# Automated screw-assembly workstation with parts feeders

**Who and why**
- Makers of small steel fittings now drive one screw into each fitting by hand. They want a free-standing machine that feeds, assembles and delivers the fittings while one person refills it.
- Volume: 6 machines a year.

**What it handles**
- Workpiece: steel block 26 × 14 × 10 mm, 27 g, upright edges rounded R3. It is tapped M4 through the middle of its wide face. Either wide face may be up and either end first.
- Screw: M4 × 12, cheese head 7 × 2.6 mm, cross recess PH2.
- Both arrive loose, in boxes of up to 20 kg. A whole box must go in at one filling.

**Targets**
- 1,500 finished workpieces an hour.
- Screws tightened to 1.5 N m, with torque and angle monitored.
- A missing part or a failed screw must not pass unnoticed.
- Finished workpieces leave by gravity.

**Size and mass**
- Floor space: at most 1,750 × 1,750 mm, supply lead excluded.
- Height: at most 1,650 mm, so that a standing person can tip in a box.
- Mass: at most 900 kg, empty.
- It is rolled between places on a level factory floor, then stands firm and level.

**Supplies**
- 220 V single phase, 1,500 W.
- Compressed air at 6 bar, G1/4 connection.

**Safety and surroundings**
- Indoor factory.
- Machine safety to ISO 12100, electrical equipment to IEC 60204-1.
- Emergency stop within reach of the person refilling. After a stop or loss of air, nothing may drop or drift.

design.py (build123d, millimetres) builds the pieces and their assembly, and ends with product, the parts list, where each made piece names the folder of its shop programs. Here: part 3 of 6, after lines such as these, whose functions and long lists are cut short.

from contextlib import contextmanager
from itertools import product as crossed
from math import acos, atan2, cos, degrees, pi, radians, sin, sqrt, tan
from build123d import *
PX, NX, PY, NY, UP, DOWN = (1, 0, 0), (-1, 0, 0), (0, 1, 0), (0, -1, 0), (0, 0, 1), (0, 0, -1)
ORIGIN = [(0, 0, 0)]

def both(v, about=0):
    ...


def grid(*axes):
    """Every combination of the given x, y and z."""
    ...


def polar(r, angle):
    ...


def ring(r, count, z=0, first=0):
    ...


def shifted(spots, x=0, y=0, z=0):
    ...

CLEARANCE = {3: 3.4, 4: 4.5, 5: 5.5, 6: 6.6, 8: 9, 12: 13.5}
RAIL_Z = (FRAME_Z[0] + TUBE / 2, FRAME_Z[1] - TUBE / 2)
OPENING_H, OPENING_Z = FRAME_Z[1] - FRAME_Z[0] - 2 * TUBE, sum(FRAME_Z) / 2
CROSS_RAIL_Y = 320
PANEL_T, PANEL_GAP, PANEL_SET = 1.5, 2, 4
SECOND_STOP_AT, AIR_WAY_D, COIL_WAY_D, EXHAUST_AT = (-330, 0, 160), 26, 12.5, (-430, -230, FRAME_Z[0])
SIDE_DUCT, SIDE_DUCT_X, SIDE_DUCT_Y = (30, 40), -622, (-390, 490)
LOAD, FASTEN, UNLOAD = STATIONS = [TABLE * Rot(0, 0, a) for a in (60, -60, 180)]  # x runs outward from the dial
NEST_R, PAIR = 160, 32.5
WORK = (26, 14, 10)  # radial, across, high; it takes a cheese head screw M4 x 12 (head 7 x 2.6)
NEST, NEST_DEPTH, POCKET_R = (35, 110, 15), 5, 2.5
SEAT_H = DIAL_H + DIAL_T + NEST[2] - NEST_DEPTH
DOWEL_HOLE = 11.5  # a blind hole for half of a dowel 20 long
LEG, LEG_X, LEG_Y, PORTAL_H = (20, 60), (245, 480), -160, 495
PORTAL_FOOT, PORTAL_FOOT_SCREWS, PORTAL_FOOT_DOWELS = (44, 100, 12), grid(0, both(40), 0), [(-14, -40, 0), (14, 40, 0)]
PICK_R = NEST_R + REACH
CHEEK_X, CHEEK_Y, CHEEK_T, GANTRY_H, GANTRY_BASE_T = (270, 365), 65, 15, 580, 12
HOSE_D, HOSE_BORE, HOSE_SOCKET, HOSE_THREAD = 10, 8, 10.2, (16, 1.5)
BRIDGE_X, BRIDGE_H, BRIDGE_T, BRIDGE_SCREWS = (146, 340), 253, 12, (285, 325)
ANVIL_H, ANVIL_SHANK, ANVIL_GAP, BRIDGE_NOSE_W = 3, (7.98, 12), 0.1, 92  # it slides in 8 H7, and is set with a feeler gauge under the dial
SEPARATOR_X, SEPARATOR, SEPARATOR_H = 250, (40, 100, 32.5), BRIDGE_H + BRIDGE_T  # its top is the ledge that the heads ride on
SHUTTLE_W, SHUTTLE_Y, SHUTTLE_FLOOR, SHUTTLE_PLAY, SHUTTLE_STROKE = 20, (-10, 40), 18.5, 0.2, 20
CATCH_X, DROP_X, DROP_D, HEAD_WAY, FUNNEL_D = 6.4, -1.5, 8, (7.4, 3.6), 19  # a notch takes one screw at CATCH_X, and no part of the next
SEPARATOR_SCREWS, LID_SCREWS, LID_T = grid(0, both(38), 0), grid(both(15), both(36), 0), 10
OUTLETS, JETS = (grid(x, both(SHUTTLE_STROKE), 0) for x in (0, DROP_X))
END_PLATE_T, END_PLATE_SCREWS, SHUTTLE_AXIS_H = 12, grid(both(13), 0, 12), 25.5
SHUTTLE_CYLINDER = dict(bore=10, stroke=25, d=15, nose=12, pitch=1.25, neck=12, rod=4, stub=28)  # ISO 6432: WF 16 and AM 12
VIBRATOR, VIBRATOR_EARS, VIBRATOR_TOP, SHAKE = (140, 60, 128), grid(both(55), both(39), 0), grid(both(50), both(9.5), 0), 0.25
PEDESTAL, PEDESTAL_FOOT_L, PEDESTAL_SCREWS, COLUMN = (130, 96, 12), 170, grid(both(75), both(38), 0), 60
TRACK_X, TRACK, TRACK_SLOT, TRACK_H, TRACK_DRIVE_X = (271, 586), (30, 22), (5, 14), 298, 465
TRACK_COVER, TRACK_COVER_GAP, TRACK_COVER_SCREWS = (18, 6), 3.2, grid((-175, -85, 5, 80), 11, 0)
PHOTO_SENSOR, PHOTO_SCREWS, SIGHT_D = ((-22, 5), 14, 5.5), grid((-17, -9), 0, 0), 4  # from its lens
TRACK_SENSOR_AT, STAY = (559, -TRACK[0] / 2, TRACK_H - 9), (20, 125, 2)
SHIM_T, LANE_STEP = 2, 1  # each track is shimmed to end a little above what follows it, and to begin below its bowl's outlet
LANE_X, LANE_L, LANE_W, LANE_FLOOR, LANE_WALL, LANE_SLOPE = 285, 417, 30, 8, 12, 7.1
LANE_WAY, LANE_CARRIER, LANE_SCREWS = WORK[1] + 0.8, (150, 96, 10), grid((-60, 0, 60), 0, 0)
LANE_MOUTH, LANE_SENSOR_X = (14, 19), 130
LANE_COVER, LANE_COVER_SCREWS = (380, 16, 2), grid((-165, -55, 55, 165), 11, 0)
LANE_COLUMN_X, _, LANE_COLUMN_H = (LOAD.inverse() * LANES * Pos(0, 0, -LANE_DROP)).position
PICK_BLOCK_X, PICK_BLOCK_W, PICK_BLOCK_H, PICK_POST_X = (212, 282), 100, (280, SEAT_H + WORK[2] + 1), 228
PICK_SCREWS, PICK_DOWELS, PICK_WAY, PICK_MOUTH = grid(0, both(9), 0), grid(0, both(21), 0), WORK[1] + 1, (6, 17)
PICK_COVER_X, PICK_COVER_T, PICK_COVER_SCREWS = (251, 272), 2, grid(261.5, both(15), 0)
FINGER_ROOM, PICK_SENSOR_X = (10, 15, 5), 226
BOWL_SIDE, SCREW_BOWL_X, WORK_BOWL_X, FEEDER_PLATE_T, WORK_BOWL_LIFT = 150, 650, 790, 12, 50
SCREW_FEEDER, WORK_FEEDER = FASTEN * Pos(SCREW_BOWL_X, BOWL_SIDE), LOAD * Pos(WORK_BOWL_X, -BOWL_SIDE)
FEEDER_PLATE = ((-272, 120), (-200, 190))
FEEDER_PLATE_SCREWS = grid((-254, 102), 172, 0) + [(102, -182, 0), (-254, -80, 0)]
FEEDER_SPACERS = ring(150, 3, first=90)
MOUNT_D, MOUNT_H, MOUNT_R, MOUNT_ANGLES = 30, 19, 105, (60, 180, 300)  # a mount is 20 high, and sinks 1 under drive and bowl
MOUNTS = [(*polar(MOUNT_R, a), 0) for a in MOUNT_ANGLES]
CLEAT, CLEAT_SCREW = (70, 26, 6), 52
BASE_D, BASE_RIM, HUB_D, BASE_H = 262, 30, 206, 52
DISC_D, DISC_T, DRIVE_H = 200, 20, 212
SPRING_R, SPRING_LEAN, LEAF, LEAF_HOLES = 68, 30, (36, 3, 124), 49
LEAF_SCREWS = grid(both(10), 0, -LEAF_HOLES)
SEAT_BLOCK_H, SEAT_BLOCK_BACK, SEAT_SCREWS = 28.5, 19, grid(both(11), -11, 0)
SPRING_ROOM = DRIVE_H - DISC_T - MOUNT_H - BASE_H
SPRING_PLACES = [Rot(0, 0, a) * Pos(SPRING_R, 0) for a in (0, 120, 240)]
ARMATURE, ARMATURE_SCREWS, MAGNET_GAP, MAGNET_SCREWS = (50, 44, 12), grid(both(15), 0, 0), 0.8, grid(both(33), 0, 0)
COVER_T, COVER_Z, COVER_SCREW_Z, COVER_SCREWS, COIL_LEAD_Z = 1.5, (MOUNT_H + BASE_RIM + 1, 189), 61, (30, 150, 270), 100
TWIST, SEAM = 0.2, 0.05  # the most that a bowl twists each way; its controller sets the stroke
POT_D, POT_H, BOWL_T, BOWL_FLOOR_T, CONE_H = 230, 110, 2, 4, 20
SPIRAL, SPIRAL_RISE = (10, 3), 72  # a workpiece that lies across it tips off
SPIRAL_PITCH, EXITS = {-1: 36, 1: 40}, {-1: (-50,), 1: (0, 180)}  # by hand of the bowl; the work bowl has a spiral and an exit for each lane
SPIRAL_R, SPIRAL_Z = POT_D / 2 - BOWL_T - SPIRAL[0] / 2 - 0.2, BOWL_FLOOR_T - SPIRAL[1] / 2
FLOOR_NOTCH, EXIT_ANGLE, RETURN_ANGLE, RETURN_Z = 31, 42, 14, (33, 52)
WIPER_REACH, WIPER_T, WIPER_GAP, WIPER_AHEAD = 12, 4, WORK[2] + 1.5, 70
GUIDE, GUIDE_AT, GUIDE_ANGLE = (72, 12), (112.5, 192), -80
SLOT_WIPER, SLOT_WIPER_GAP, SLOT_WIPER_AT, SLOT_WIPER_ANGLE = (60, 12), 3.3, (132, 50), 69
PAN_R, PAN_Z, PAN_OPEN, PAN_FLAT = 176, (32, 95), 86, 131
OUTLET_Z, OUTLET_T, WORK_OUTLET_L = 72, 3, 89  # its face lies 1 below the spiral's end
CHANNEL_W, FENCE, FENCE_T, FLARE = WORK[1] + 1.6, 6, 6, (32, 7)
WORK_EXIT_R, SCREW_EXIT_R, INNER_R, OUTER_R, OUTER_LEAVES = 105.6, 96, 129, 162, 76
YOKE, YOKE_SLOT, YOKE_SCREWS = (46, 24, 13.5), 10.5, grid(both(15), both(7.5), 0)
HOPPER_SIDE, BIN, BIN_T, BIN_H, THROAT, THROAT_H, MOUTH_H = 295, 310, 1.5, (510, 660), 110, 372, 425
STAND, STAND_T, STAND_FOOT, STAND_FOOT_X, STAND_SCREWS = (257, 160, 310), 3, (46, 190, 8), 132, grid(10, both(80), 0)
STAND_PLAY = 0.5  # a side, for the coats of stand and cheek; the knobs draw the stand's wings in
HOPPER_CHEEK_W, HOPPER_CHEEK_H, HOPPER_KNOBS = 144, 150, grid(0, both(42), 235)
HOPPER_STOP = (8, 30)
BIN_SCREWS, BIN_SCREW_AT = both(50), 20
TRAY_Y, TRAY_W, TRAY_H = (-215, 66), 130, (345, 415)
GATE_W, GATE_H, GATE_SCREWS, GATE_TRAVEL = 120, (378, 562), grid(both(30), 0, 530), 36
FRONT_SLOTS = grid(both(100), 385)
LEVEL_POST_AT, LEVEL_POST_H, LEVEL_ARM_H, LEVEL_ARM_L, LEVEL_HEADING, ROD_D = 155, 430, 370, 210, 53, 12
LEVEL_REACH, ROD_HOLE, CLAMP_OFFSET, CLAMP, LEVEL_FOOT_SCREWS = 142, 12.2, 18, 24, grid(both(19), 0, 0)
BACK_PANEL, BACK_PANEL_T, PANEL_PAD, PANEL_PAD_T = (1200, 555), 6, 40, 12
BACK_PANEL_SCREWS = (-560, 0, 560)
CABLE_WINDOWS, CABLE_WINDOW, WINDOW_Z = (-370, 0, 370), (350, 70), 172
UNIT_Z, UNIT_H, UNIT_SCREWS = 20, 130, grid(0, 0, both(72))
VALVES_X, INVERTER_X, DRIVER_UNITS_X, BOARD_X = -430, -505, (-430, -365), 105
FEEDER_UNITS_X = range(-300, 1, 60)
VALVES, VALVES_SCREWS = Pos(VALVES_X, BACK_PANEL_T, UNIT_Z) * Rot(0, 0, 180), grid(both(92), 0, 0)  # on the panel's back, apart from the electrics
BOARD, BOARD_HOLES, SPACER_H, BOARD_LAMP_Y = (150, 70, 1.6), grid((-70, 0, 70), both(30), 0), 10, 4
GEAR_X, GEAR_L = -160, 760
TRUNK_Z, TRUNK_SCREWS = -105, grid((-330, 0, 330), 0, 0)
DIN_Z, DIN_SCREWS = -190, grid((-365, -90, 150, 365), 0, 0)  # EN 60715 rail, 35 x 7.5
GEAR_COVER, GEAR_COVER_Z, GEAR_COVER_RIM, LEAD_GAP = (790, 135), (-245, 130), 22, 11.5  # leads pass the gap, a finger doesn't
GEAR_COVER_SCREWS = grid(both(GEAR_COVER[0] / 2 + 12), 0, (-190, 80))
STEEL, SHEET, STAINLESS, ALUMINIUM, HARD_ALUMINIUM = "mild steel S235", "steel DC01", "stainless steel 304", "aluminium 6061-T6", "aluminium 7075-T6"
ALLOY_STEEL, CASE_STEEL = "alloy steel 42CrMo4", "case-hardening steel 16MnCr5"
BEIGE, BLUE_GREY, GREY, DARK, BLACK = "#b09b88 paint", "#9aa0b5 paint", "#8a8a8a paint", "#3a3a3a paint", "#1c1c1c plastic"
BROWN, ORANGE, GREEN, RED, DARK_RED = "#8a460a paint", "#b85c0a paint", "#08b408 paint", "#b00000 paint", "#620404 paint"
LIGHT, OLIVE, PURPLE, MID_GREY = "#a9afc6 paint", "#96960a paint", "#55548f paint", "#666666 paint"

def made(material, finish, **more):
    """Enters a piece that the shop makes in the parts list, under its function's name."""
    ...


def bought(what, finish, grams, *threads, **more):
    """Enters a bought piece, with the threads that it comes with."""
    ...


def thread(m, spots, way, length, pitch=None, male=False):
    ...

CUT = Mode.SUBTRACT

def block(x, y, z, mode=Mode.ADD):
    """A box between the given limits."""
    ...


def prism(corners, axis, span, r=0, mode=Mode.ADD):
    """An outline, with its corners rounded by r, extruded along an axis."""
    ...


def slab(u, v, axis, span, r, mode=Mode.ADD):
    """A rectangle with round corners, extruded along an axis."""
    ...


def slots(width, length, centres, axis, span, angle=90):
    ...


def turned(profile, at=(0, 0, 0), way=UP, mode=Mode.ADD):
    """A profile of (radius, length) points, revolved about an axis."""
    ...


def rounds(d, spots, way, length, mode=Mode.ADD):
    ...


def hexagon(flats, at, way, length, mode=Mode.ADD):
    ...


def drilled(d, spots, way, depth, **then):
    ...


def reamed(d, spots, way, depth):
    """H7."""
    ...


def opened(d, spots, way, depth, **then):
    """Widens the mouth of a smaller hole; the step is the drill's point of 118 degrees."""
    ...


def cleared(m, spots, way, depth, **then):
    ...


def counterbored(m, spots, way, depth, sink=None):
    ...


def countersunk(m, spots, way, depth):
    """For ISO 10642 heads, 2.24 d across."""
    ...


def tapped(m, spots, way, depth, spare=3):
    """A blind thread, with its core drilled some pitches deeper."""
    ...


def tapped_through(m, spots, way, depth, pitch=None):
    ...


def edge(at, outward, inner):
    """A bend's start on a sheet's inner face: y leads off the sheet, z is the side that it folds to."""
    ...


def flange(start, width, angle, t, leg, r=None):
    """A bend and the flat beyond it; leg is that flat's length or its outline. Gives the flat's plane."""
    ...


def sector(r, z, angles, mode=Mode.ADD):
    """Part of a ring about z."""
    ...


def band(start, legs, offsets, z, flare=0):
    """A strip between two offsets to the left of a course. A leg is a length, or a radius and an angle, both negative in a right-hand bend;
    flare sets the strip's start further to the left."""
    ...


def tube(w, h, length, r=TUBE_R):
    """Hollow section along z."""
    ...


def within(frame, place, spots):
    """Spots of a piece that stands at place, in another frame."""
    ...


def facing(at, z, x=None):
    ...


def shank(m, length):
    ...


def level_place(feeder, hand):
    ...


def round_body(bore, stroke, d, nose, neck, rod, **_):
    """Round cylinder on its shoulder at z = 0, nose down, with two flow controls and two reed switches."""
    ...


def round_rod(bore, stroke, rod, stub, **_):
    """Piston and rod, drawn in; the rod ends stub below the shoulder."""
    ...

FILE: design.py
@made(ALUMINIUM, GREY)
def make_bridge():
    here = lambda spots: shifted(spots, -SEPARATOR_X)
    inner, outer = (x - SEPARATOR_X for x in BRIDGE_X)
    root, half = CHEEK_X[0] - SEPARATOR_X, BRIDGE_NOSE_W / 2
    with BuildPart() as p:
        prism([(inner, -half), (root - 22, -half), (root, -CHEEK_Y), (outer, -CHEEK_Y), (outer, CHEEK_Y), (root, CHEEK_Y), (root - 22, half), (inner, half)], "z", (0, BRIDGE_T))
        fillet(p.edges().filter_by(Axis.Z).filter_by_position(Axis.X, root - 23, root - 21), 12)
        for s in both(1):
            tapped(6, here(grid(BRIDGE_SCREWS, s * CHEEK_Y, BRIDGE_T / 2)), (0, -s, 0), 13)
            tapped_through(5, here([(NEST_R, s * half, BRIDGE_T / 2)]), (0, -s, 0), half - PAIR - 3)
        cleared(5, SEPARATOR_SCREWS, UP, BRIDGE_T)
        tapped_through(HOSE_THREAD[0], OUTLETS, UP, BRIDGE_T, HOSE_THREAD[1])
        reamed(8, here(grid(NEST_R, both(PAIR), 0)), UP, BRIDGE_T)
    return p.part


@made("tool steel O1", "steel")
def make_anvil():  # takes the driver's thrust under the dial
    h, (d, length) = ANVIL_H, ANVIL_SHANK
    with BuildPart() as p:
        turned([(0, -length), (3.5, -length), (d / 2, 1 - length), (d / 2, -0.8), (d / 2 + 0.8, 0), (8, 0), (8, h - 0.8), (7.2, h), (0, h)])
    return p.part


SEPARATOR_WAYS = [(both(SHUTTLE_W / 2), (SHUTTLE_Y[0] - SHUTTLE_STROKE, SHUTTLE_Y[1]), 3.5),  # for the shuttle, its rod and nut, and the screws' shanks
                  (both(4.5), (SHUTTLE_Y[1] - 6, SEPARATOR[1] / 2 + 6), 0), ((4, SEPARATOR[0] / 2 + 6), both(TRACK_SLOT[0] / 2), 0)]
OUTLET_D = HOSE_BORE - 0.2


@made(ALLOY_STEEL, "blackened steel")
def make_separator_body():  # its inlet is hardened
    w, length, h = SEPARATOR
    with BuildPart() as p:
        block(both(w / 2), both(length / 2), (0, h))
        for x, y, r in SEPARATOR_WAYS:
            slab(x, y, "z", (SHUTTLE_FLOOR, h), r, CUT)
        drilled(OUTLET_D, shifted(OUTLETS, z=SHUTTLE_FLOOR), DOWN, SHUTTLE_FLOOR)
        for x, y, _ in OUTLETS:  # funnels of 60 degrees
            turned([(0, 0), (FUNNEL_D / 2, 0), (0, FUNNEL_D / 2 / tan(radians(30)))], (x, y, SHUTTLE_FLOOR), DOWN, CUT)
        opened(HOSE_SOCKET, OUTLETS, UP, 5)
        tapped(5, SEPARATOR_SCREWS, UP, 10)
        tapped(4, shifted(LID_SCREWS, z=h), DOWN, 8)
        tapped(4, shifted(END_PLATE_SCREWS, y=length / 2), NY, 10)
    return p.part


SHUTTLE_H = SEPARATOR[2] - SHUTTLE_FLOOR - SHUTTLE_PLAY


@made(ALLOY_STEEL, "blackened steel")
def make_shuttle():
    """A screw hangs by its head in one notch, whose ledges are hardened. As the shuttle moves, the lid's groove draws it
    along the notch into the hole at its end, and it drops; the other notch then stands at the track."""
    half, notches = SHUTTLE_W / 2 - SHUTTLE_PLAY, (0, SHUTTLE_STROKE)
    with BuildPart() as p:
        slab(both(half), SHUTTLE_Y, "z", (0, SHUTTLE_H), 4)
        for y in notches:
            block((DROP_X, half), both(TRACK_SLOT[0] / 2, y), (0, SHUTTLE_H), CUT)
        rounds(DROP_D, grid(DROP_X, notches, 0), UP, SHUTTLE_H, CUT)
        tapped(4, [(0, SHUTTLE_Y[1], SHUTTLE_AXIS_H - SHUTTLE_FLOOR)], NY, 10)
    return p.part


HEAD_INLET = ((CATCH_X, SEPARATOR[0] / 2 + 6), both(4))


@made(ALLOY_STEEL, "blackened steel")
def make_separator_lid():  # its groove for the heads is hardened
    w, depth = HEAD_WAY
    with BuildPart() as p:
        slab(both(SEPARATOR[0] / 2), both(SEPARATOR[1] / 2 - 6), "z", (0, LID_T), 2)
        with BuildSketch():
            for x, y, _ in JETS:
                SlotCenterPoint(((CATCH_X + x) / 2, y / 2), (x, y), w)
        extrude(amount=depth, mode=CUT)
        block(*HEAD_INLET, (0, depth), CUT)
        cleared(4, LID_SCREWS, UP, LID_T)
        tapped_through(5, shifted(JETS, z=LID_T), DOWN, LID_T - depth)
    return p.part


@bought("push-in fitting M5 for 4 mm tube, with a flow control", "brass", 5, thread(5, ORIGIN, DOWN, 4, male=True))
def make_blow_fitting():  # throttled so that a screw arrives at about 5 m/s
    with BuildPart() as p:
        rounds(5, ORIGIN, DOWN, 4)
        hexagon(8, (0, 0, 0), UP, 16)
        drilled(2.5, [(0, 0, -4)], UP, 20)
    return p.part


@made(STEEL, "blackened steel")
def make_end_plate():
    with BuildPart() as p:
        slab(both(SEPARATOR[0] / 2), (4, SEPARATOR[2] + 6), "y", (0, END_PLATE_T), 2)
        cleared(4, END_PLATE_SCREWS, PY, END_PLATE_T)
        tapped_through(SHUTTLE_CYLINDER["nose"], [(0, 0, SHUTTLE_AXIS_H)], PY, END_PLATE_T, SHUTTLE_CYLINDER["pitch"])  # ISO 6432 nose, M12 x 1.25
    return p.part


SHUTTLE_UNIT = "round air cylinder ISO 6432 10 x 25, 6 bar, with flow controls and two reed switches 24 V"


@bought(SHUTTLE_UNIT, "#e6e6e6 paint", 42, thread(12, ORIGIN, DOWN, SHUTTLE_CYLINDER["neck"], 1.25, male=True))
def make_shuttle_cylinder():
    return round_body(**SHUTTLE_CYLINDER)


@bought(SHUTTLE_UNIT, "steel", 10, thread(4, [(0, 0, -SHUTTLE_CYLINDER["stub"])], UP, 12, male=True))
def make_shuttle_rod():
    return round_rod(**SHUTTLE_CYLINDER)


# ---------------------------------------------------------------- tracks
VIBRATOR_UNIT = "linear feeder drive 140: electromagnetic actuator on leaf springs, 220 V 30 VA, on rubber isolators"
VIBRATOR_TAPS = (4, shifted(VIBRATOR_TOP, z=VIBRATOR[2]), DOWN, 10)
EAR_T = 8


@bought(VIBRATOR_UNIT, "#9da3b9 paint", 3600)
def make_vibrator():
    length, w, h = VIBRATOR
    with BuildPart() as p:
        slab(both(PEDESTAL[0] / 2), both(PEDESTAL[1] / 2), "z", (0, EAR_T), 6)
        rounds(24, grid(both(45), both(16), EAR_T), UP, 22)
        prism([(-length / 2, 30), (length / 2 - 16, 30), (length / 2, h - 20), (16 - length / 2, h - 20)], "y", both(w / 2))
        for s in both(1):  # a side plate with its screws, and the coil's cover
            slab((-54, 6), (52, h - 26), "y", (s * w / 2, s * (w / 2 + 2)), 2)
            rounds(7, grid((-42, -24, -6), s * (w / 2 + 2), h - 34), (0, s, 0), 2)
            slab((14, 54), (52, h - 26), "y", (s * w / 2, s * (w / 2 + 3.5)), 8)
        block(both(40 + SHAKE), both(10.05), (h - 40, h - 20), CUT)
        block(both(40 + SHAKE), both(15.05), (h - 40, h - 29.95), CUT)
        cleared(6, VIBRATOR_EARS, UP, EAR_T)
    return p.part


@bought(VIBRATOR_UNIT, "#80869c paint", 500, thread(*VIBRATOR_TAPS))
def make_vibrator_head():
    length, w, h = VIBRATOR
    with BuildPart() as p:
        block(both(length / 2 - 5), both(w / 2 - 5), (h - 17, h))
        block(both(40), both(10), (h - 30, h - 17))
        block(both(40), both(15), (h - 39.95, h - 30))
        tapped(*VIBRATOR_TAPS)
    return p.part


def pedestal_plate(length):
    slab(both(length / 2), both(PEDESTAL[1] / 2), "z", (0, PEDESTAL[2]), 4)
    drilled(14, ORIGIN, UP, PEDESTAL[2])


@made(STEEL, LIGHT)
def make_pedestal_foot():
    with BuildPart() as p:
        pedestal_plate(PEDESTAL_FOOT_L)
        cleared(6, PEDESTAL_SCREWS, UP, PEDESTAL[2])
    return p.part


@made(STEEL, LIGHT)
def make_pedestal_head():
    with BuildPart() as p:
        pedestal_plate(PEDESTAL[0])
        tapped_through(6, VIBRATOR_EARS, UP, PEDESTAL[2])
    return p.part


@made(SHEET, "blackened steel")
def make_track_shim():  # its thickness is chosen when the track is set
    with BuildPart() as p:
        slab(both(PEDESTAL[0] / 2), both(PEDESTAL[1] / 2), "z", (0, SHIM_T), 4)
        cleared(6, VIBRATOR_EARS, UP, SHIM_T)
    return p.part


TRACK_COLUMN_L = TRACK_H - TRACK[1] - VIBRATOR[2] - SHIM_T - 2 * PEDESTAL[2] - FEEDER_PLATE_T
LANE_COLUMN_L = LANE_COLUMN_H - PEDESTAL[2]


@made(STEEL, LIGHT)
def make_track_column():
    with BuildPart() as p:
        tube(COLUMN, COLUMN, (0, TRACK_COLUMN_L))
    return p.part


@made(STEEL, LIGHT)
def make_lane_column():
    with BuildPart() as p:
        tube(COLUMN, COLUMN, (0, LANE_COLUMN_L + 10))
        split(bisect_by=Plane(Pos(0, 0, LANE_COLUMN_L) * Rot(0, -LANE_SLOPE, 0)), keep=Keep.BOTTOM)
    return p.part


TRACK_SENSOR = facing((TRACK_SENSOR_AT[0] - TRACK_DRIVE_X, TRACK_SENSOR_AT[1], TRACK_SENSOR_AT[2] - TRACK_H + TRACK[1]), NY, NX)


def sensor_holes(place, wall):
    """For a photo sensor that lies at place, and looks through the wall."""
    inward = Plane(place).z_dir * -1
    drilled(SIGHT_D, within(Pos(), place, ORIGIN), inward, wall)
    if wall > 9:
        tapped(3, within(Pos(), place, PHOTO_SCREWS), inward, 8, spare=2)
    else:
        tapped_through(3, within(Pos(), place, PHOTO_SCREWS), inward, wall)


@made(ALLOY_STEEL, RED)
def make_screw_track():  # M4 screws hang in its slot by their heads; its lips are hardened
    (w, h), x = TRACK, [v - TRACK_DRIVE_X for v in TRACK_X]
    with BuildPart() as p:
        block(x, both(w / 2), (0, h))
        block(x, both(TRACK_SLOT[0] / 2), (h - TRACK_SLOT[1], h), CUT)
        counterbored(4, shifted(VIBRATOR_TOP, z=h), DOWN, h, 10)
        tapped(3, shifted(TRACK_COVER_SCREWS, z=h), DOWN, 8)
        sensor_holes(TRACK_SENSOR, (w - TRACK_SLOT[0]) / 2)
    return p.part


TRACK_COVER_X = (TRACK_X[0] - TRACK_DRIVE_X, TRACK_X[1] - TRACK_DRIVE_X - 20)
TRACK_COVER_REBATE = (-TRACK[0] / 2, 6)


@made(STEEL, DARK_RED)
def make_track_cover():  # it keeps the heads from climbing onto each other
    (w, h), side = TRACK_COVER, TRACK[0] / 2
    with BuildPart() as p:
        block(TRACK_COVER_X, (side - w, side), (0, h))
        block(TRACK_COVER_X, TRACK_COVER_REBATE, (0, TRACK_COVER_GAP), CUT)
        cleared(3, TRACK_COVER_SCREWS, UP, h)
    return p.part


@made(ALUMINIUM, LIGHT)
def make_cable_stay():  # it hangs from the track under the track-full sensor, whose lead is tied along it
    (w, length, t), middle = STAY, sum(x for x, _, _ in PHOTO_SCREWS) / 2
    with BuildPart() as p:
        slab(both(w / 2, middle), (-8, length - 8), "z", (0, t), 2)
        cleared(3, PHOTO_SCREWS, UP, t)
        drilled(4, grid(both(5, middle), length - 35, 0), UP, t)
    return p.part


def flared(x, w, mouth, y=0):
    """The outline of a way of width w that widens over a mouth (length, width) at its far end."""
    side = [(x[0], w / 2), (x[1] - mouth[0], w / 2), (x[1], mouth[1] / 2), (x[1] + 8, mouth[1] / 2)]
    return [(u, y - v) for u, v in side] + [(u, y + v) for u, v in side[::-1]]


LANE_GROOVE = flared((-LANE_L / 2 - 8, LANE_L / 2), LANE_WAY, LANE_MOUTH)
LANE_SENSORS = [facing((LANE_SENSOR_X, s * LANE_W / 2, WORK[2] / 2), (0, s, 0), PX) for s in both(1)]


@made(HARD_ALUMINIUM, DARK_RED)
def make_lane():  # hard anodised; the lane-full sensor goes on its outer side
    with BuildPart() as p:
        block(both(LANE_L / 2), both(LANE_W / 2), (-LANE_FLOOR, LANE_WALL))
        prism(LANE_GROOVE, "z", (0, LANE_WALL), mode=CUT)
        countersunk(4, LANE_SCREWS, DOWN, LANE_FLOOR)
        tapped(3, shifted(LANE_COVER_SCREWS, z=LANE_WALL), DOWN, 8)
        for place in LANE_SENSORS:
            sensor_holes(place, (LANE_W - LANE_WAY) / 2)
    return p.part


@made(STAINLESS, DARK_RED)
def make_lane_cover():  # it keeps the workpieces from climbing onto each other
    length, w, t = LANE_COVER
    with BuildPart() as p:
        slab(both(length / 2), (LANE_W / 2 - w, LANE_W / 2), "z", (0, t), 2)
        cleared(3, LANE_COVER_SCREWS, UP, t)
    return p.part


@made(ALUMINIUM, LIGHT)
def make_lane_carrier():
    length, w, t = LANE_CARRIER
    with BuildPart() as p:
        slab(both(length / 2), both(w / 2), "z", (0, t), 4)
        cleared(4, VIBRATOR_TOP, UP, t)
        tapped_through(4, [s for y in both(PAIR) for s in shifted(LANE_SCREWS, y=y)], UP, t)
    return p.part


@made(STEEL, BROWN)
def make_pick_post():
    with BuildPart() as p:
        block(both(LEG[0] / 2), both(LEG[1] / 2), (PORTAL_FOOT[2], PICK_BLOCK_H[0]))
        tapped(5, shifted(PICK_SCREWS, z=PICK_BLOCK_H[0]), DOWN, 13)
        reamed(5, shifted(PICK_DOWELS, z=PICK_BLOCK_H[0]), DOWN, DOWEL_HOLE)
    return p.part


PICK_FLOOR, PICK_STOP_X = SEAT_H - PICK_BLOCK_H[0], PICK_R - WORK[0] / 2 - PICK_POST_X
PICK_POCKETS = [flared((PICK_STOP_X, PICK_BLOCK_X[1] - PICK_POST_X), PICK_WAY, PICK_MOUTH, y) for y in both(PAIR)]
FINGER_SLOTS = [(both(FINGER_ROOM[0] / 2, PICK_R - PICK_POST_X), sorted((s * (PAIR - FINGER_ROOM[1] - POCKET_R), s * (PICK_BLOCK_W / 2 + 8)))) for s in both(1)]
PICK_SENSORS = [facing((PICK_SENSOR_X - PICK_POST_X, s * PICK_BLOCK_W / 2, PICK_FLOOR + WORK[2] / 2), (0, s, 0), UP) for s in both(1)]
NEST_SENSORS = [facing((PICK_BLOCK_X[0] - PICK_POST_X - PHOTO_SENSOR[2], s * PAIR, PICK_FLOOR + (NEST_DEPTH + WORK[2]) / 2), PX, (0, s, 0)) for s in both(1)]


@made(HARD_ALUMINIUM, DARK_RED)
def make_pick_block():
    """The lanes end in it. It stands still and is hard anodised; two workpieces of each lie level in it, the first against a stop of its full height."""
    (inner, outer), h = (x - PICK_POST_X for x in PICK_BLOCK_X), PICK_BLOCK_H[1] - PICK_BLOCK_H[0]
    with BuildPart() as p:
        block((inner, outer), both(PICK_BLOCK_W / 2), (0, h))
        for pocket in PICK_POCKETS:
            prism(pocket, "z", (PICK_FLOOR, h), mode=CUT)
        fillet(p.edges().filter_by(Axis.Z).filter_by_position(Axis.X, PICK_STOP_X - 0.1, PICK_STOP_X + 0.1), POCKET_R)
        for slot in FINGER_SLOTS:
            slab(*slot, "z", (PICK_FLOOR + FINGER_ROOM[2], h), POCKET_R, CUT)
        counterbored(5, shifted(PICK_SCREWS, z=h), DOWN, h, 7)
        reamed(5, PICK_DOWELS, UP, DOWEL_HOLE)
        tapped(4, shifted(PICK_COVER_SCREWS, -PICK_POST_X, z=h), DOWN, 10)
        for side, front in zip(PICK_SENSORS, NEST_SENSORS):
            sensor_holes(side, PICK_BLOCK_W / 2 - PAIR - PICK_WAY / 2)
            tapped(3, within(Pos(), front, shifted(PHOTO_SCREWS, z=PHOTO_SENSOR[2])), PX, 7.5)
    return p.part


@made(STAINLESS, DARK_RED)
def make_pick_cover():  # it holds the second workpiece down while the first is lifted
    with BuildPart() as p:
        slab([x - PICK_POST_X for x in PICK_COVER_X], both(PICK_BLOCK_W / 2 - 5), "z", (0, PICK_COVER_T), 2)
        cleared(4, shifted(PICK_COVER_SCREWS, -PICK_POST_X), UP, PICK_COVER_T)
    return p.part


# ---------------------------------------------------------------- bowl feeders
@made(ALUMINIUM, "#7f8397 paint")
def make_feeder_plate():
    t, on = FEEDER_PLATE_T, lambda place, spots: within(SCREW_FEEDER, place, spots)
    with BuildPart() as p:
        slab(*FEEDER_PLATE, "z", (0, t), 5)
        cleared(8, FEEDER_PLATE_SCREWS, UP, t)
        countersunk(8, MOUNTS, UP, t)
        tapped_through(6, [(*polar(MOUNT_R + CLEAT_SCREW, a), 0) for a in MOUNT_ANGLES], UP, t)
        tapped_through(6, on(FASTEN * Pos(TRACK_DRIVE_X, 0), PEDESTAL_SCREWS), UP, t)
        tapped_through(5, on(level_place(SCREW_FEEDER, -1), LEVEL_FOOT_SCREWS), UP, t)
    return p.part


@made(STEEL, DARK)
def make_mount_cleat():  # it bears against a mount, and keeps the bowl's outlet in line with the track
    length, w, t = CLEAT
    with BuildPart() as p:
        slab((8, length), both(w / 2), "z", (0, t), 2)
        rounds(MOUNT_D + 0.4, ORIGIN, UP, t, CUT)
        slots(CLEARANCE[6], 10, [(CLEAT_SCREW, 0)], "z", (0, t), 0)
    return p.part


@made(ALUMINIUM, "#7f8397 paint")
def make_raised_plate():
    with BuildPart() as p:
        with BuildSketch() as outline:
            Circle(BASE_D / 2 - 3)
            with Locations(*(Rot(0, 0, degrees(atan2(y, x))) * Pos(sqrt(x * x + y * y) - 25, 0) for x, y, _ in FEEDER_SPACERS)):
                SlotCenterToCenter(50, 36)
        extrude(amount=FEEDER_PLATE_T)
        cleared(8, FEEDER_SPACERS, UP, FEEDER_PLATE_T)
        countersunk(8, MOUNTS, UP, FEEDER_PLATE_T)
    return p.part


@made(ALUMINIUM, LIGHT)
def make_feeder_spacer():
    with BuildPart() as p:
        rounds(30, ORIGIN, UP, WORK_BOWL_LIFT)
        chamfer(p.edges().filter_by(GeomType.CIRCLE), 0.5)
        cleared(8, ORIGIN, UP, WORK_BOWL_LIFT)
    return p.part


@bought("rubber mount 30 x 20, M8 stud and M8 nut, NR 45 Shore A, 100 N/mm, drawn under load", "black rubber", 35,
        thread(8, [(0, 0, MOUNT_H)], UP, 14, male=True), thread(8, ORIGIN, UP, 10))
def make_rubber_mount():
    with BuildPart() as p:
        rounds(MOUNT_D, ORIGIN, UP, MOUNT_H)
        rounds(8, [(0, 0, MOUNT_H)], UP, 14)
        drilled(8, ORIGIN, UP, 10)
    return p.part


def seat_spots(z):
    """Base and top disc are drilled for either hand."""
    return [s for place in SPRING_PLACES for a in (0, 180) for s in within(Pos(), place * Pos(0, 0, z) * Rot(0, 0, a), SEAT_SCREWS)]


@made("cast iron", DARK)
def make_feeder_base():
    r = BASE_D / 2
    with BuildPart() as p:
        turned([(0, 0), (r - 2, 0), (r, 2), (r, BASE_RIM - 10), (r - 14, BASE_RIM), (HUB_D / 2, BASE_RIM), (HUB_D / 2, BASE_H - 1), (HUB_D / 2 - 1, BASE_H), (0, BASE_H)])
        tapped(8, MOUNTS, UP, 17)
        tapped(6, seat_spots(BASE_H) + shifted(MAGNET_SCREWS, z=BASE_H), DOWN, 14)
        for a in COVER_SCREWS:
            tapped(4, [(*polar(HUB_D / 2, a), COVER_SCREW_Z - MOUNT_H)], (*polar(-1, a), 0), 10)
    return p.part


@made(STEEL, "blackened steel")
def make_spring_seat():
    """Origin at the leaf's middle: below it on the base, or turned over, above it on the top disc."""
    lean, low = radians(SPRING_LEAN), -SPRING_ROOM / 2
    face = lambda z: (-z * tan(lean) - LEAF[1] / 2 / cos(lean), z)
    bolts = within(Pos(), Rot(SPRING_LEAN, 0, 0), shifted(LEAF_SCREWS, y=-LEAF[1] / 2))
    with BuildPart() as p:
        prism([(-SEAT_BLOCK_BACK, low), face(low), face(low + SEAT_BLOCK_H), (-SEAT_BLOCK_BACK, low + SEAT_BLOCK_H)], "x", both(LEAF[0] / 2))
        cleared(6, shifted(SEAT_SCREWS, z=low), UP, SEAT_BLOCK_H)
        tapped(6, bolts, (0, -cos(lean), -sin(lean)), 10)
    return p.part


@made("spring steel", "blackened steel")
def make_leaf_spring():  # three of them tune the bowl to about 100 Hz, and throw the parts at 20 degrees
    w, t, length = LEAF
    with BuildPart() as p:
        slab(both(w / 2), both(length / 2), "y", both(t / 2), 3)
        cleared(6, [(x, -t / 2, s * z) for x, _, z in LEAF_SCREWS for s in both(1)], PY, t)
    return p.part


@made(STEEL, "blackened steel")
def make_spring_clamp():
    with BuildPart() as p:
        slab(both(LEAF[0] / 2), both(12), "y", (0, 5), 2)
        cleared(6, shifted(LEAF_SCREWS, z=LEAF_HOLES), PY, 5)
    return p.part

@made(ALUMINIUM, DARK)
def make_top_disc():
    with BuildPart() as p:
        rounds(DISC_D, ORIGIN, UP, DISC_T)
        tapped_through(12, ORIGIN, UP, DISC_T)
        tapped_through(6, seat_spots(0) + ARMATURE_SCREWS, UP, DISC_T)
    return p.part


FEEDER_MAGNET = "feeder magnet set: electromagnetic actuator with laminated E core, stool and armature, 220 V 200 VA"


@bought(FEEDER_MAGNET, "blackened steel", 190)
def make_armature():  # plain iron; the coil and its E core are on the base
    length, w, t = ARMATURE
    with BuildPart() as p:
        slab(both(length / 2), both(w / 2), "z", (-t, 0), 2)
        countersunk(6, shifted(ARMATURE_SCREWS, z=-t), UP, t)
    return p.part


@bought(FEEDER_MAGNET, DARK, 2100)
def make_feeder_magnet():
    h, (length, w, _) = SPRING_ROOM - ARMATURE[2] - MAGNET_GAP, ARMATURE
    with BuildPart() as p:
        block(both(41), both(w / 2), (0, 8))
        block(both(length / 2), both(w / 2), (8, h))
        for x in both(13):
            block(both(4.5, x), both(w / 2), (h - 6, h), CUT)
        slab(both(17), both(w / 2 + 9), "z", (h - 50, h - 6), 8)
        cleared(6, MAGNET_SCREWS, UP, 8)
    return p.part


COVER_R = HUB_D / 2 + 0.2


@made(SHEET, DARK)
def make_drive_cover():
    with BuildPart() as p:
        sector((COVER_R, COVER_R + COVER_T), COVER_Z, both(180 - SEAM, 180))  # butt-welded seam
        for a in COVER_SCREWS:
            cleared(4, [(*polar(COVER_R - 1, a), COVER_SCREW_Z)], (*polar(1, a), 0), 4)
        drilled(COIL_WAY_D, [(1 - COVER_R, 0, COIL_LEAD_Z)], NX, 4)
    return p.part


POT_R = POT_D / 2


def pot_wall(hand):
    sector((POT_R - BOWL_T, POT_R), (0, POT_H), both(180 - SEAM, 270))  # butt-welded seam
    for a in EXITS[hand]:  # the way out, at a spiral's top; the outlet's tongue lies on its sill
        sector((POT_R - 5, POT_R + 5), (OUTLET_Z, POT_H), sorted((hand * (a - 0.1), hand * (a + EXIT_ANGLE))), CUT)


@made(STAINLESS, GREEN)
def make_bowl_wall():
    with BuildPart() as p:
        pot_wall(-1)
        sector((POT_R - 5, POT_R + 5), RETURN_Z, both(RETURN_ANGLE, 180), CUT)  # the way back from the pan
    return p.part


@made(STAINLESS, GREEN)
def make_work_bowl_wall():
    with BuildPart() as p:
        pot_wall(1)
    return p.part


def pot_floor(hand):
    with BuildPart() as p:
        rounds(POT_D - 2 * BOWL_T - 0.2, ORIGIN, UP, BOWL_FLOOR_T)
        for a in EXITS[hand]:  # a spiral rises out of each notch, with no step
            sector((SPIRAL_R - SPIRAL[0] / 2 - 0.2, POT_R), (0, BOWL_FLOOR_T), both(FLOOR_NOTCH / 2, a - EXITS[hand][0]), CUT)
        cleared(12, ORIGIN, UP, BOWL_FLOOR_T)
    return p.part


@made(STAINLESS, GREEN)
def make_bowl_floor():
    return pot_floor(-1)


@made(STAINLESS, GREEN)
def make_work_bowl_floor():
    return pot_floor(1)


CONE_T, CONE_R, CONE_CROWN = 1.5, 94, 28
CONE_MANDREL = [(CLEARANCE[12] / 2, 0), (CONE_CROWN, 0), (CONE_R, CONE_H - CONE_T - BOWL_FLOOR_T)]


@made(STAINLESS, GREEN)
def make_bowl_cone():
    """Crown at z = 0, rim upward as it is spun; in the bowl it lies the other way up."""
    hole, crown, rim = CONE_MANDREL
    slope = atan2(rim[1], rim[0] - crown[0])
    with BuildPart() as p:
        turned([hole, crown, rim, (rim[0] + CONE_T * sin(slope), rim[1] - CONE_T * cos(slope)), (crown[0] + CONE_T * tan(slope / 2), -CONE_T), (hole[0], -CONE_T)])
    return p.part


@made(ALUMINIUM, "aluminium")
def make_cone_spacer():
    with BuildPart() as p:
        rounds(40, ORIGIN, UP, CONE_MANDREL[2][1])
        chamfer(p.edges().filter_by(GeomType.CIRCLE), 0.5)
        cleared(12, ORIGIN, UP, CONE_MANDREL[2][1])
    return p.part


def spiral(hand):
    """Flat bar wound on edge, from angle 0 at z = 0."""
    with BuildPart() as p:
        with BuildLine() as path:
            Helix(SPIRAL_PITCH[hand], SPIRAL_RISE, SPIRAL_R, lefthand=hand < 0)
        with BuildSketch(Plane(path.line @ 0, x_dir=PX, z_dir=path.line % 0)):
            Rectangle(*SPIRAL)
        sweep(is_frenet=True)
    return p.part


@made(STAINLESS, GREEN)
def make_right_spiral():
    return spiral(1)


@made(STAINLESS, GREEN)
def make_left_spiral():
    return spiral(-1)


@made(STAINLESS, GREEN)
def make_height_wiper():  # a workpiece that lies flat passes under it; one on edge, on end or on another is swept off the spiral
    r = POT_R - BOWL_T - 0.2
    with BuildPart() as p:
        rounds(2 * r, [(0, 0, -WIPER_T / 2)], UP, WIPER_T)
        block((r - WIPER_REACH, r), both(r), both(WIPER_T / 2), Mode.INTERSECT)
    return p.part


def exit_place(angle, r):
    """Where a course leaves a spiral's end, heading counter-clockwise."""
    return Rot(0, 0, angle) * Pos(r, 0) * Rot(0, 0, 90)


def run_out(start, bend, to):
    """Legs that lead from radius start out to radius to, without a kink; and the angle about the bowl that they take."""
    straight = sqrt((to - bend) ** 2 - (start - bend) ** 2)
    angle = degrees(atan2(straight, start - bend))
    return [FLARE[0], straight - FLARE[0], (bend, angle)], angle


def clear_of_walls(hand, z):
    """Past each exit the bowl's wall stands again, and the pan's wall ends in its flat."""
    for a in EXITS[hand]:
        sector((POT_R / 2, POT_R + 0.1), z, (a + EXIT_ANGLE - 0.2, a + 170), CUT)
    if hand > 0:
        sector((PAN_R - 0.1, PAN_R + 20), z, (PAN_FLAT + PAN_OPEN / 2 - 360, PAN_FLAT - PAN_OPEN / 2 + 0.3), CUT)


SCREW_COURSE = exit_place(EXITS[-1][0], SCREW_EXIT_R), run_out(SCREW_EXIT_R, 100, BOWL_SIDE - TRACK_SLOT[0] / 2)[0]


@made(STAINLESS, GREEN)
def make_exit_wiper():  # one face, from behind the spiral's inner edge out to the slot; it lies the other way up in the clockwise bowl
    with BuildPart() as p:
        band(*SCREW_COURSE, (0, FENCE), (0, FENCE_T))
        clear_of_walls(-1, (0, FENCE_T))
    return p.part


@made(STAINLESS, GREEN)
def make_track_guide():  # leads the screws from the pan back into the bowl, past the edge of the wall
    with BuildPart() as p:
        block((0, GUIDE[0]), both(BOWL_T / 2), (0, GUIDE[1]))
    return p.part


@made(STAINLESS, GREEN)
def make_slot_wiper():  # the heads of hanging screws pass under it; it sweeps the others into the pan
    length, h = SLOT_WIPER
    with BuildPart() as p:
        block((0, length), both(BOWL_T / 2), (0, h))
        block((18, length), both(BOWL_T / 2), (0, SLOT_WIPER_GAP), CUT)
    return p.part


CHORD_AT, CHORD = polar(PAN_R, PAN_OPEN / 2)


@made(STAINLESS, GREEN)
def make_pan_floor():
    with BuildPart() as p:
        turned([(POT_R + 0.1, 0), (PAN_R - 0.1, 0), (PAN_R - 0.1, BOWL_T), (POT_R + 0.1, BOWL_T)])
        block((CHORD_AT, PAN_R), both(PAN_R), (0, BOWL_T), CUT)
    return p.part


@made(STAINLESS, GREEN)
def make_pan_wall():
    with BuildPart() as p:
        sector((PAN_R, PAN_R + BOWL_T), (0, PAN_Z[1] - PAN_Z[0]), (PAN_OPEN / 2, 360 - PAN_OPEN / 2))
    return p.part


@made(STAINLESS, GREEN)
def make_pan_flat():
    h, sill = PAN_Z[1] - PAN_Z[0], 26
    with BuildPart() as p:
        prism([(-CHORD, 0), (CHORD, 0), (CHORD, h), (10, h), (0, sill), (-CHORD, sill)], "x", both(BOWL_T / 2))
    return p.part


OUTLET_END = TRACK_X[1] + 1.5 - SCREW_BOWL_X
YOKE_X = OUTLET_END + YOKE[0] / 2


@made(STAINLESS, GREEN)
def make_screw_outlet():
    """Screws drop into its slot and hang; the rest fall off its edge into the pan. It lies the other way up in the clockwise bowl."""
    half, t, start = TRACK_SLOT[0] / 2, (0, OUTLET_T), EXITS[-1][0]
    with BuildPart() as p:
        sector((POT_R + 0.1, BOWL_SIDE + 12), t, (start, 90))
        band(SCREW_COURSE[0], SCREW_COURSE[1][:2] + [(100, 30)], (-24, FENCE + 1), t)  # the tongue
        clear_of_walls(-1, t)
        block((OUTLET_END, 0), both(12, BOWL_SIDE), t)
        for a in (start + 10, 35, 78):
            sector((BOWL_SIDE + 10, PAN_R - 0.1), t, both(3, a))
        sector(both(half, BOWL_SIDE), t, (20, 90), CUT)
        block((OUTLET_END, 0), both(half, BOWL_SIDE), t, CUT)
        countersunk(3, shifted(YOKE_SCREWS, YOKE_X, BOWL_SIDE), UP, OUTLET_T)
    return p.part


@made(ALUMINIUM, LIGHT)
def make_outlet_yoke():  # it ties the two sides of the outlet's slot together at their free end
    length, w, h = YOKE
    with BuildPart() as p:
        block(both(length / 2), both(w / 2), (-h, 0))
        block(both(length / 2), both(TRACK_SLOT[0] / 2), (-YOKE_SLOT, 0), CUT)
        tapped_through(3, YOKE_SCREWS, DOWN, h)
    return p.part


def inner_course():
    """Out past the wall, along it, and by a right-hand bend to the inner lane."""
    (legs, angle), bend = run_out(WORK_EXIT_R, 75, INNER_R), 80
    back = acos((BOWL_SIDE - PAIR + bend) / (INNER_R + bend))
    return exit_place(EXITS[1][0], WORK_EXIT_R), legs + [(INNER_R, 90 + degrees(back) - angle), (-bend, -degrees(back)), WORK_OUTLET_L - (INNER_R + bend) * sin(back)]


def outer_course():
    """Out to the pan's wall, half round the bowl, and off on a tangent to the outer lane."""
    (legs, angle), bend, left = run_out(WORK_EXIT_R, 110, OUTER_R), 100, radians(90 - OUTER_LEAVES)
    x, y = polar(OUTER_R, OUTER_LEAVES)
    straight = (BOWL_SIDE + PAIR - y - bend * (1 - cos(left))) / sin(left)
    rest = WORK_OUTLET_L + x - straight * cos(left) - bend * sin(left)
    return exit_place(EXITS[1][1], WORK_EXIT_R), legs + [(OUTER_R, 360 + OUTER_LEAVES - EXITS[1][1] - angle), straight, (bend, degrees(left)), rest]


@made(STAINLESS, GREEN)
def make_work_outlet():  # the floor of both channels; when a lane is full, its file stands and slips, and the other runs on
    half, t = CHANNEL_W / 2 + FENCE + 0.5, (0, OUTLET_T)
    with BuildPart() as p:
        sector((POT_R + 0.1, PAN_R - 0.1), t, (EXITS[1][1] - 360, 90))
        block((-WORK_OUTLET_L, 0), both(PAIR - 5, BOWL_SIDE), t)
        for start, legs in (inner_course(), outer_course()):
            band(start, legs, both(half), t)
            band(start, legs[:1], (0, half), t, FLARE[1])
        clear_of_walls(1, t)
    return p.part


def channel_side(course, side):
    """A channel's guide (side 1, toward the bowl's middle, with a flared mouth) or its fence (side -1), each one unbroken face."""
    with BuildPart() as p:
        band(*course, (side * CHANNEL_W / 2, side * (CHANNEL_W / 2 + FENCE)), (0, FENCE_T), FLARE[1] * (side > 0))
        clear_of_walls(1, (0, FENCE_T))
    return p.part


@made(STAINLESS, GREEN)
def make_inner_guide():
    return channel_side(inner_course(), 1)


@made(STAINLESS, GREEN)
def make_inner_fence():
    return channel_side(inner_course(), -1)


@made(STAINLESS, GREEN)
def make_outer_guide():
    return channel_side(outer_course(), 1)


@made(STAINLESS, GREEN)
def make_outer_fence():
    return channel_side(outer_course(), -1)


# ---------------------------------------------------------------- hoppers; their outlet faces -y
@made(STEEL, MID_GREY)
def make_stand_foot():
    w, length, t = STAND_FOOT
    with BuildPart() as p:
        slab(both(w / 2), both(length / 2), "z", (0, t), 4)
        cleared(8, STAND_SCREWS, UP, t)
    return p.part


@made(STEEL, GREY)
def make_hopper_stand():
    (w, depth, h), t, low = STAND, STAND_T, STAND_FOOT[2]
    with BuildPart() as p:
        block(both(w / 2 - 2 * t), (-depth / 2, t - depth / 2), (low, h))
        for s in both(1):
            flange(edge((s * (w / 2 - 2 * t), t - depth / 2, (low + h) / 2), (s, 0, 0), PY), h - low, 90, t, depth - 2 * t)
        slots(CLEARANCE[6], WORK_BOWL_LIFT + 10, [(y, z + WORK_BOWL_LIFT / 2) for _, y, z in HOPPER_KNOBS], "x", both(w / 2))
    return p.part


def hopper_stop(lift):
    """Welded inside the stand's wing; a cheek stands on it, so that slack knobs can't let the hopper drop."""
    (t, w), wing = HOPPER_STOP, STAND[0] / 2 - STAND_T
    with BuildPart() as p:
        block((wing - t, wing), both(w / 2), (STAND_FOOT[2], HOPPER_CHEEK_H + lift))
    return p.part


@made(STEEL, GREY)
def make_hopper_stop():
    return hopper_stop(0)


@made(STEEL, GREY)
def make_work_stop():
    return hopper_stop(WORK_BOWL_LIFT)


HOPPER_CHEEK_X = STAND[0] / 2 - STAND_T - STAND_PLAY
# The cheek's lip lies on the outside of the bin's 45 degree slope.
LIP_START = (HOPPER_CHEEK_X + STAND_T - 2 * STAND_T * cos(radians(45)))
LIP_H = BIN_H[0] - (BIN / 2 - LIP_START) - 2 * STAND_T * sin(radians(45))
BIN_BOLT = (LIP_START + BIN_SCREW_AT * cos(radians(45)), BIN_H[0] - (BIN / 2 - LIP_START) + BIN_SCREW_AT * sin(radians(45)))
SLOPE_OUT = (sin(radians(45)), 0, -cos(radians(45)))


@made(STEEL, GREY)
def make_hopper_cheek():
    """Its outer face at x = 0."""
    t, w = STAND_T, HOPPER_CHEEK_W
    with BuildPart() as p:
        block((-t, 0), both(w / 2), (HOPPER_CHEEK_H, LIP_H))
        flange(edge((0, 0, LIP_H), UP, PX), w, 45, t, 34)
        cleared(5, grid(BIN_BOLT[0] - HOPPER_CHEEK_X, BIN_SCREWS, BIN_BOLT[1]), SLOPE_OUT, t)
        cleared(6, HOPPER_KNOBS, NX, t)
    return p.part


@made(STEEL, GREY)
def make_knob_bar():  # welded inside the cheek, it gives the knobs their thread
    _, y, z = HOPPER_KNOBS[1]
    with BuildPart() as p:
        slab(both(y + 14), both(11, z), "x", (-6, 0), 2)
        tapped_through(6, HOPPER_KNOBS, NX, 6)
    return p.part


@made(STEEL, GREY)
def make_hopper_shelf():
    t, half, w = STAND_T, HOPPER_CHEEK_X - 3 * STAND_T, HOPPER_CHEEK_W
    with BuildPart() as p:
        block(both(w / 2), both(half), (-t, 0))
        for s in both(1):
            flange(edge((0, s * half, -t), (0, s, 0), DOWN), w, 90, t, 25)
        cleared(6, VIBRATOR_EARS, DOWN, t)
    return p.part


@made(STEEL, GREY)
def make_hopper_back():
    half, low, notch = HOPPER_CHEEK_X, STAND[2] - 25, 50  # the notch follows the bin's slopes
    with BuildPart() as p:
        prism([(-half, low), (half, low), (half, LIP_H), (half - notch, LIP_H - notch), (notch - half, LIP_H - notch), (-half, LIP_H)], "y", (0, STAND_T))
    return p.part


@made(STEEL, GREY)
def make_hopper_front():
    half, low, notch, sill = HOPPER_CHEEK_X - 0.5, STAND[2] - WORK_BOWL_LIFT - 5, TRAY_W / 2 + 5, TRAY_H[0] - 5
    side = [(half, low), (half, LIP_H), (notch, LIP_H - half + notch), (notch, sill)]
    with BuildPart() as p:
        prism(side + [(-x, z) for x, z in side[::-1]], "y", (-STAND_T, 0))
        slots(6, 24, FRONT_SLOTS, "y", (-STAND_T, 0), 0)
    return p.part


@bought("star knob 32 with M6 x 12 stud", BLACK, 16, thread(6, ORIGIN, DOWN, 12, male=True))
def make_star_knob():
    with BuildPart() as p:
        shank(6, 12)
        turned([(0, 0), (7, 0), (7, 9), (16, 12), (16, 18), (13, 20), (0, 20)])
        drilled(9, ring(18, 6, 9), UP, 11)
    return p.part


def bin_side(mouth=None):
    """The +x side of the bin: wall, slope and skirt, each as wide as the inside, so that the corners meet for welding. A mouth cuts the slope short."""
    t, r = BIN_T, BIN_T
    inner, throat = BIN / 2 - t, THROAT / 2 - t
    knee = BIN_H[0] + (r + t) * tan(radians(22.5))
    cut_in = r * (1 - cos(radians(45)))
    full = (inner - cut_in - throat - (r + t) * (1 - cos(radians(45)))) / sin(radians(45))
    run = (knee - mouth) / sin(radians(45)) - r - t if mouth else full
    top = inner - cut_in - 0.1
    low = top + (throat - 0.1 - top) * run / full
    block((inner, BIN / 2), both(inner - 0.1), (knee, BIN_H[1]))
    slope = flange(edge((inner, 0, knee), DOWN, NX), 2 * top, 45, t, [(-top, 0), (top, 0), (low, run), (-low, run)])
    if not mouth:
        under = slope.from_local_coords((0, run, -t))
        flange(edge(under, slope.y_dir, -slope.z_dir), 2 * low, 45, t, under.Z - r * sin(radians(45)) - THROAT_H)


@made(STAINLESS, GREY)
def make_bin_side():
    with BuildPart() as p:
        bin_side()
        cleared(5, grid(BIN_BOLT[0], BIN_SCREWS, BIN_BOLT[1]), -Vector(SLOPE_OUT), BIN_T)
    return p.part


@made(STAINLESS, GREY)
def make_bin_front():  # it has no skirt, and leaves a mouth three workpieces' lengths high
    with BuildPart() as p:
        bin_side(MOUTH_H)
        cleared(5, [(BIN / 2, y, z) for y, _, z in GATE_SCREWS], NX, BIN_T)
    return p.part


@made(STAINLESS, GREY)
def make_bin_back():
    with BuildPart() as p:
        bin_side()
    return p.part


def gate(low):
    """Set up or down, it limits the layer on the tray."""
    with BuildPart() as p:
        block(both(GATE_W / 2), (-BIN_T, 0), (low, GATE_H[1]))
        flange(edge((0, -BIN_T, GATE_H[1]), UP, NY), GATE_W, 90, BIN_T, 14)
        slots(CLEARANCE[5], GATE_TRAVEL, [(x, z) for x, _, z in GATE_SCREWS], "y", (-BIN_T, 0))
    return p.part


@made(STAINLESS, GREY)
def make_hopper_gate():
    return gate(GATE_H[0])


@made(STAINLESS, GREY)
def make_work_gate():  # it opens as high as the mouth
    return gate(MOUTH_H)


@made(STAINLESS, "#7a7a7a paint")
def make_hopper_tray():
    """Along x, with its open end at +x, on the vibrator's head."""
    t, (front, back) = BIN_T, (-y for y in TRAY_Y)
    half, wall = TRAY_W / 2 - t, TRAY_H[1] - TRAY_H[0] - 2 * t
    run = (front - back) / 2
    with BuildPart() as p:
        block((back, front), both(half), (0, t))
        for s in both(1):
            flange(edge((back + run, s * half, t), (0, s, 0), UP), 2 * run, 90, t, [(-s * run, 0), (s * run, 0), (s * (run - 15), wall), (-s * run, wall)])
        flange(edge((back, 0, t), NX, UP), 2 * half - 1, 90, t, wall)
        cleared(4, VIBRATOR_TOP, UP, t)
    return p.part


# ---------------------------------------------------------------- level sensors
@made(ALUMINIUM, LIGHT)
def make_level_foot():
    with BuildPart() as p:
        turned([(0, 0), (25.5, 0), (26, 0.5), (26, 7.5), (25.5, 8), (13, 8), (13, 29.5), (12.5, 30), (0, 30)])
        drilled(ROD_HOLE, ORIGIN, UP, 30)
        cleared(5, LEVEL_FOOT_SCREWS, UP, 8)
        tapped_through(6, [(0, 13, 20)], NY, 13)
    return p.part


def stand_rod(length):
    with BuildPart() as p:
        rounds(ROD_D, ORIGIN, UP, length)
    return p.part


@made("hardened shaft steel", "steel")
def make_level_post():
    return stand_rod(LEVEL_POST_H)


@made("hardened shaft steel", "steel")
def make_level_arm():
    return stand_rod(LEVEL_ARM_L)


@made(ALUMINIUM, "#6f7388 paint")
def make_cross_clamp():
    """One rod stands at the origin, the other lies along x beside it."""
    with BuildPart() as p:
        block(both(CLAMP / 2), (-15, CLAMP_OFFSET + 15), both(CLAMP / 2))
        drilled(ROD_HOLE, [(0, 0, -CLAMP / 2)], UP, CLAMP)
        drilled(ROD_HOLE, [(-CLAMP / 2, CLAMP_OFFSET, 0)], PX, CLAMP)
        tapped_through(6, [(0, -15, 0)], PY, 15)
        tapped_through(6, [(0, CLAMP_OFFSET + 15, 0)], NY, 15)
    return p.part


@bought("wing screw M6 x 12", "#50535f paint", 9, thread(6, ORIGIN, DOWN, 12, male=True))
def make_wing_screw():
    with BuildPart() as p:
        shank(6, 12)
        rounds(11, ORIGIN, UP, 8)
        prism([(-5, 1), (5, 1), (15, 8), (13, 16), (3, 8), (-3, 8), (-13, 16), (-15, 8)], "y", both(1.5))
    return p.part


@bought("capacitive level probe, 12 mm stem, 24 V PNP", LIGHT, 70)
def make_level_probe():
    with BuildPart() as p:
        turned([(0, 20), (ROD_D / 2, 20), (ROD_D / 2, -65), (11, -68), (11, -95), (0, -95)])
    return p.part


# ---------------------------------------------------------------- controls; they face -y from the back panel
UNITS_X = (INVERTER_X, *DRIVER_UNITS_X, *FEEDER_UNITS_X)
BOARD_SPOTS = [(BOARD_X + x, 0, UNIT_Z + y) for x, y, _ in BOARD_HOLES]
BACK_PANEL_SPOTS = grid(BACK_PANEL_SCREWS, 0, [z - OPENING_Z for z in RAIL_Z])


@made(ALUMINIUM, "aluminium")
def make_back_panel():
    t = BACK_PANEL_T
    m4 = [s for x in UNITS_X for s in shifted(UNIT_SCREWS, x, 0, UNIT_Z)] + shifted(VALVES_SCREWS, VALVES_X, 0, UNIT_Z)
    m4 += shifted(TRUNK_SCREWS, GEAR_X, z=TRUNK_Z) + shifted(DIN_SCREWS, GEAR_X, z=DIN_Z) + shifted(GEAR_COVER_SCREWS, GEAR_X)
    with BuildPart() as p:
        slab(both(BACK_PANEL[0] / 2), both(BACK_PANEL[1] / 2), "y", (0, t), 5)
        for x in CABLE_WINDOWS:
            slab(both(CABLE_WINDOW[0] / 2, x), both(CABLE_WINDOW[1] / 2, WINDOW_Z), "y", (0, t), 10, CUT)
        cleared(6, BACK_PANEL_SPOTS, PY, t)
        tapped_through(4, m4, PY, t)
        tapped_through(3, BOARD_SPOTS, PY, t)
    return p.part


@made(SHEET, BLUE_GREY)
def make_gear_cover():  # all that carries mains lies behind it, and it takes a key to get it off
    (w, depth), (low, high), t = GEAR_COVER, GEAR_COVER_Z, PANEL_T
    inside, middle, h = t - depth, (low + high) / 2, high - low - 4 * t
    with BuildPart() as p:
        block(both(w / 2 - 2 * t), (-depth, inside), both(h / 2, middle))
        for s in both(1):
            wall = flange(edge((s * (w / 2 - 2 * t), inside, middle), (s, 0, 0), PY), h - 1, 90, t, depth - 4 * t)
            flange(edge(wall.from_local_coords((0, depth - 4 * t, -t)), wall.y_dir, -wall.z_dir), h - 1, 90, t, GEAR_COVER_RIM - t)
            flange(edge((0, inside, middle + s * h / 2), (0, 0, s), PY), w - 4 * t - 1, 90, t, depth - 2 * t - LEAD_GAP)
        slots(4, 50, grid(range(-340, 341, 20), (TRUNK_Z, high - 45)), "y", (-depth, inside))  # vents
        slots(8, BOARD[0] - 10, [(BOARD_X - GEAR_X, UNIT_Z + BOARD_LAMP_Y)], "y", (-depth, inside), 0)  # to see the board's lamps
        cleared(4, GEAR_COVER_SCREWS, NY, t)
    return p.part


SIDE_DUCT_SCREWS = grid(0, both(CROSS_RAIL_Y), 0)


@bought("wiring duct 30 x 40 x 880", "#8c8c8c plastic", 260, material="PVC")
def make_side_duct():  # it carries the supply lead and the buttons' leads along the left wall
    w, h = SIDE_DUCT
    with BuildPart() as p:
        block(both(w / 2), SIDE_DUCT_Y, (0, h))
        block(both(w / 2 - 1.5), SIDE_DUCT_Y, (2, h), CUT)
        cleared(6, SIDE_DUCT_SCREWS, UP, 2)
    return p.part


@bought("DIN rail EN 60715 35 x 7.5 x 760", "zinc steel", 255)
def make_din_rail():
    side = [(0, 13.5), (-6.5, 13.5), (-6.5, 17.5), (-7.5, 17.5), (-7.5, 12.5), (-1, 12.5)]
    with BuildPart() as p:
        prism(side + [(y, -z) for y, z in side[::-1]], "x", both(GEAR_L / 2))
        cleared(4, DIN_SCREWS, NY, 1)
    return p.part


@bought("slotted wiring duct 40 x 60 x 760", "#8c8c8c plastic", 320, material="PVC")
def make_trunk_duct():
    with BuildPart() as p:
        block(both(GEAR_L / 2), (-60, 0), both(20))
        block(both(GEAR_L / 2), (-60, -2), both(18), CUT)
        with Locations(*grid(range(-360, 361, 20), -38, 0)):
            Box(12, 44, 40, mode=CUT)
        cleared(4, TRUNK_SCREWS, NY, 2)
    return p.part


DIN_H = 90


def din_device(w, depth):
    """A housing with a stepped front, whose two catches snap behind the rail's lips."""
    with BuildPart() as p:
        block(both(w / 2), (-0.7 * depth, -3), both(DIN_H / 2))
        block(both(w / 2), (-depth, -0.7 * depth), both(22.5))
        block(both(w / 2), (-7.5, -3), both(17.5), CUT)
        for s in both(1):
            prism([(-6.5, s * 17.6), (-6.5, s * 16.9), (-3, s * 17.5), (-3, s * 17.6)], "x", both(w / 2))
    return p.part


@bought("RCBO 230 V 10 A 30 mA with two 6 A branch breakers", "#e0e0e0 plastic", 420)
def make_breakers():
    return din_device(72, 75)


@bought("contactor 230 V 12 A, coil 24 V, force-guided contacts", "#d0d0d0 plastic", 480)
def make_contactor():
    return din_device(45, 95)


@bought("safety relay, two channels, 24 V", "#e0c010 plastic", 190)
def make_safety_relay():
    return din_device(22.5, 115)


@bought("power supply 230 V to 24 V 5 A, fused", "aluminium", 600)
def make_power_supply():
    return din_device(40, 115)
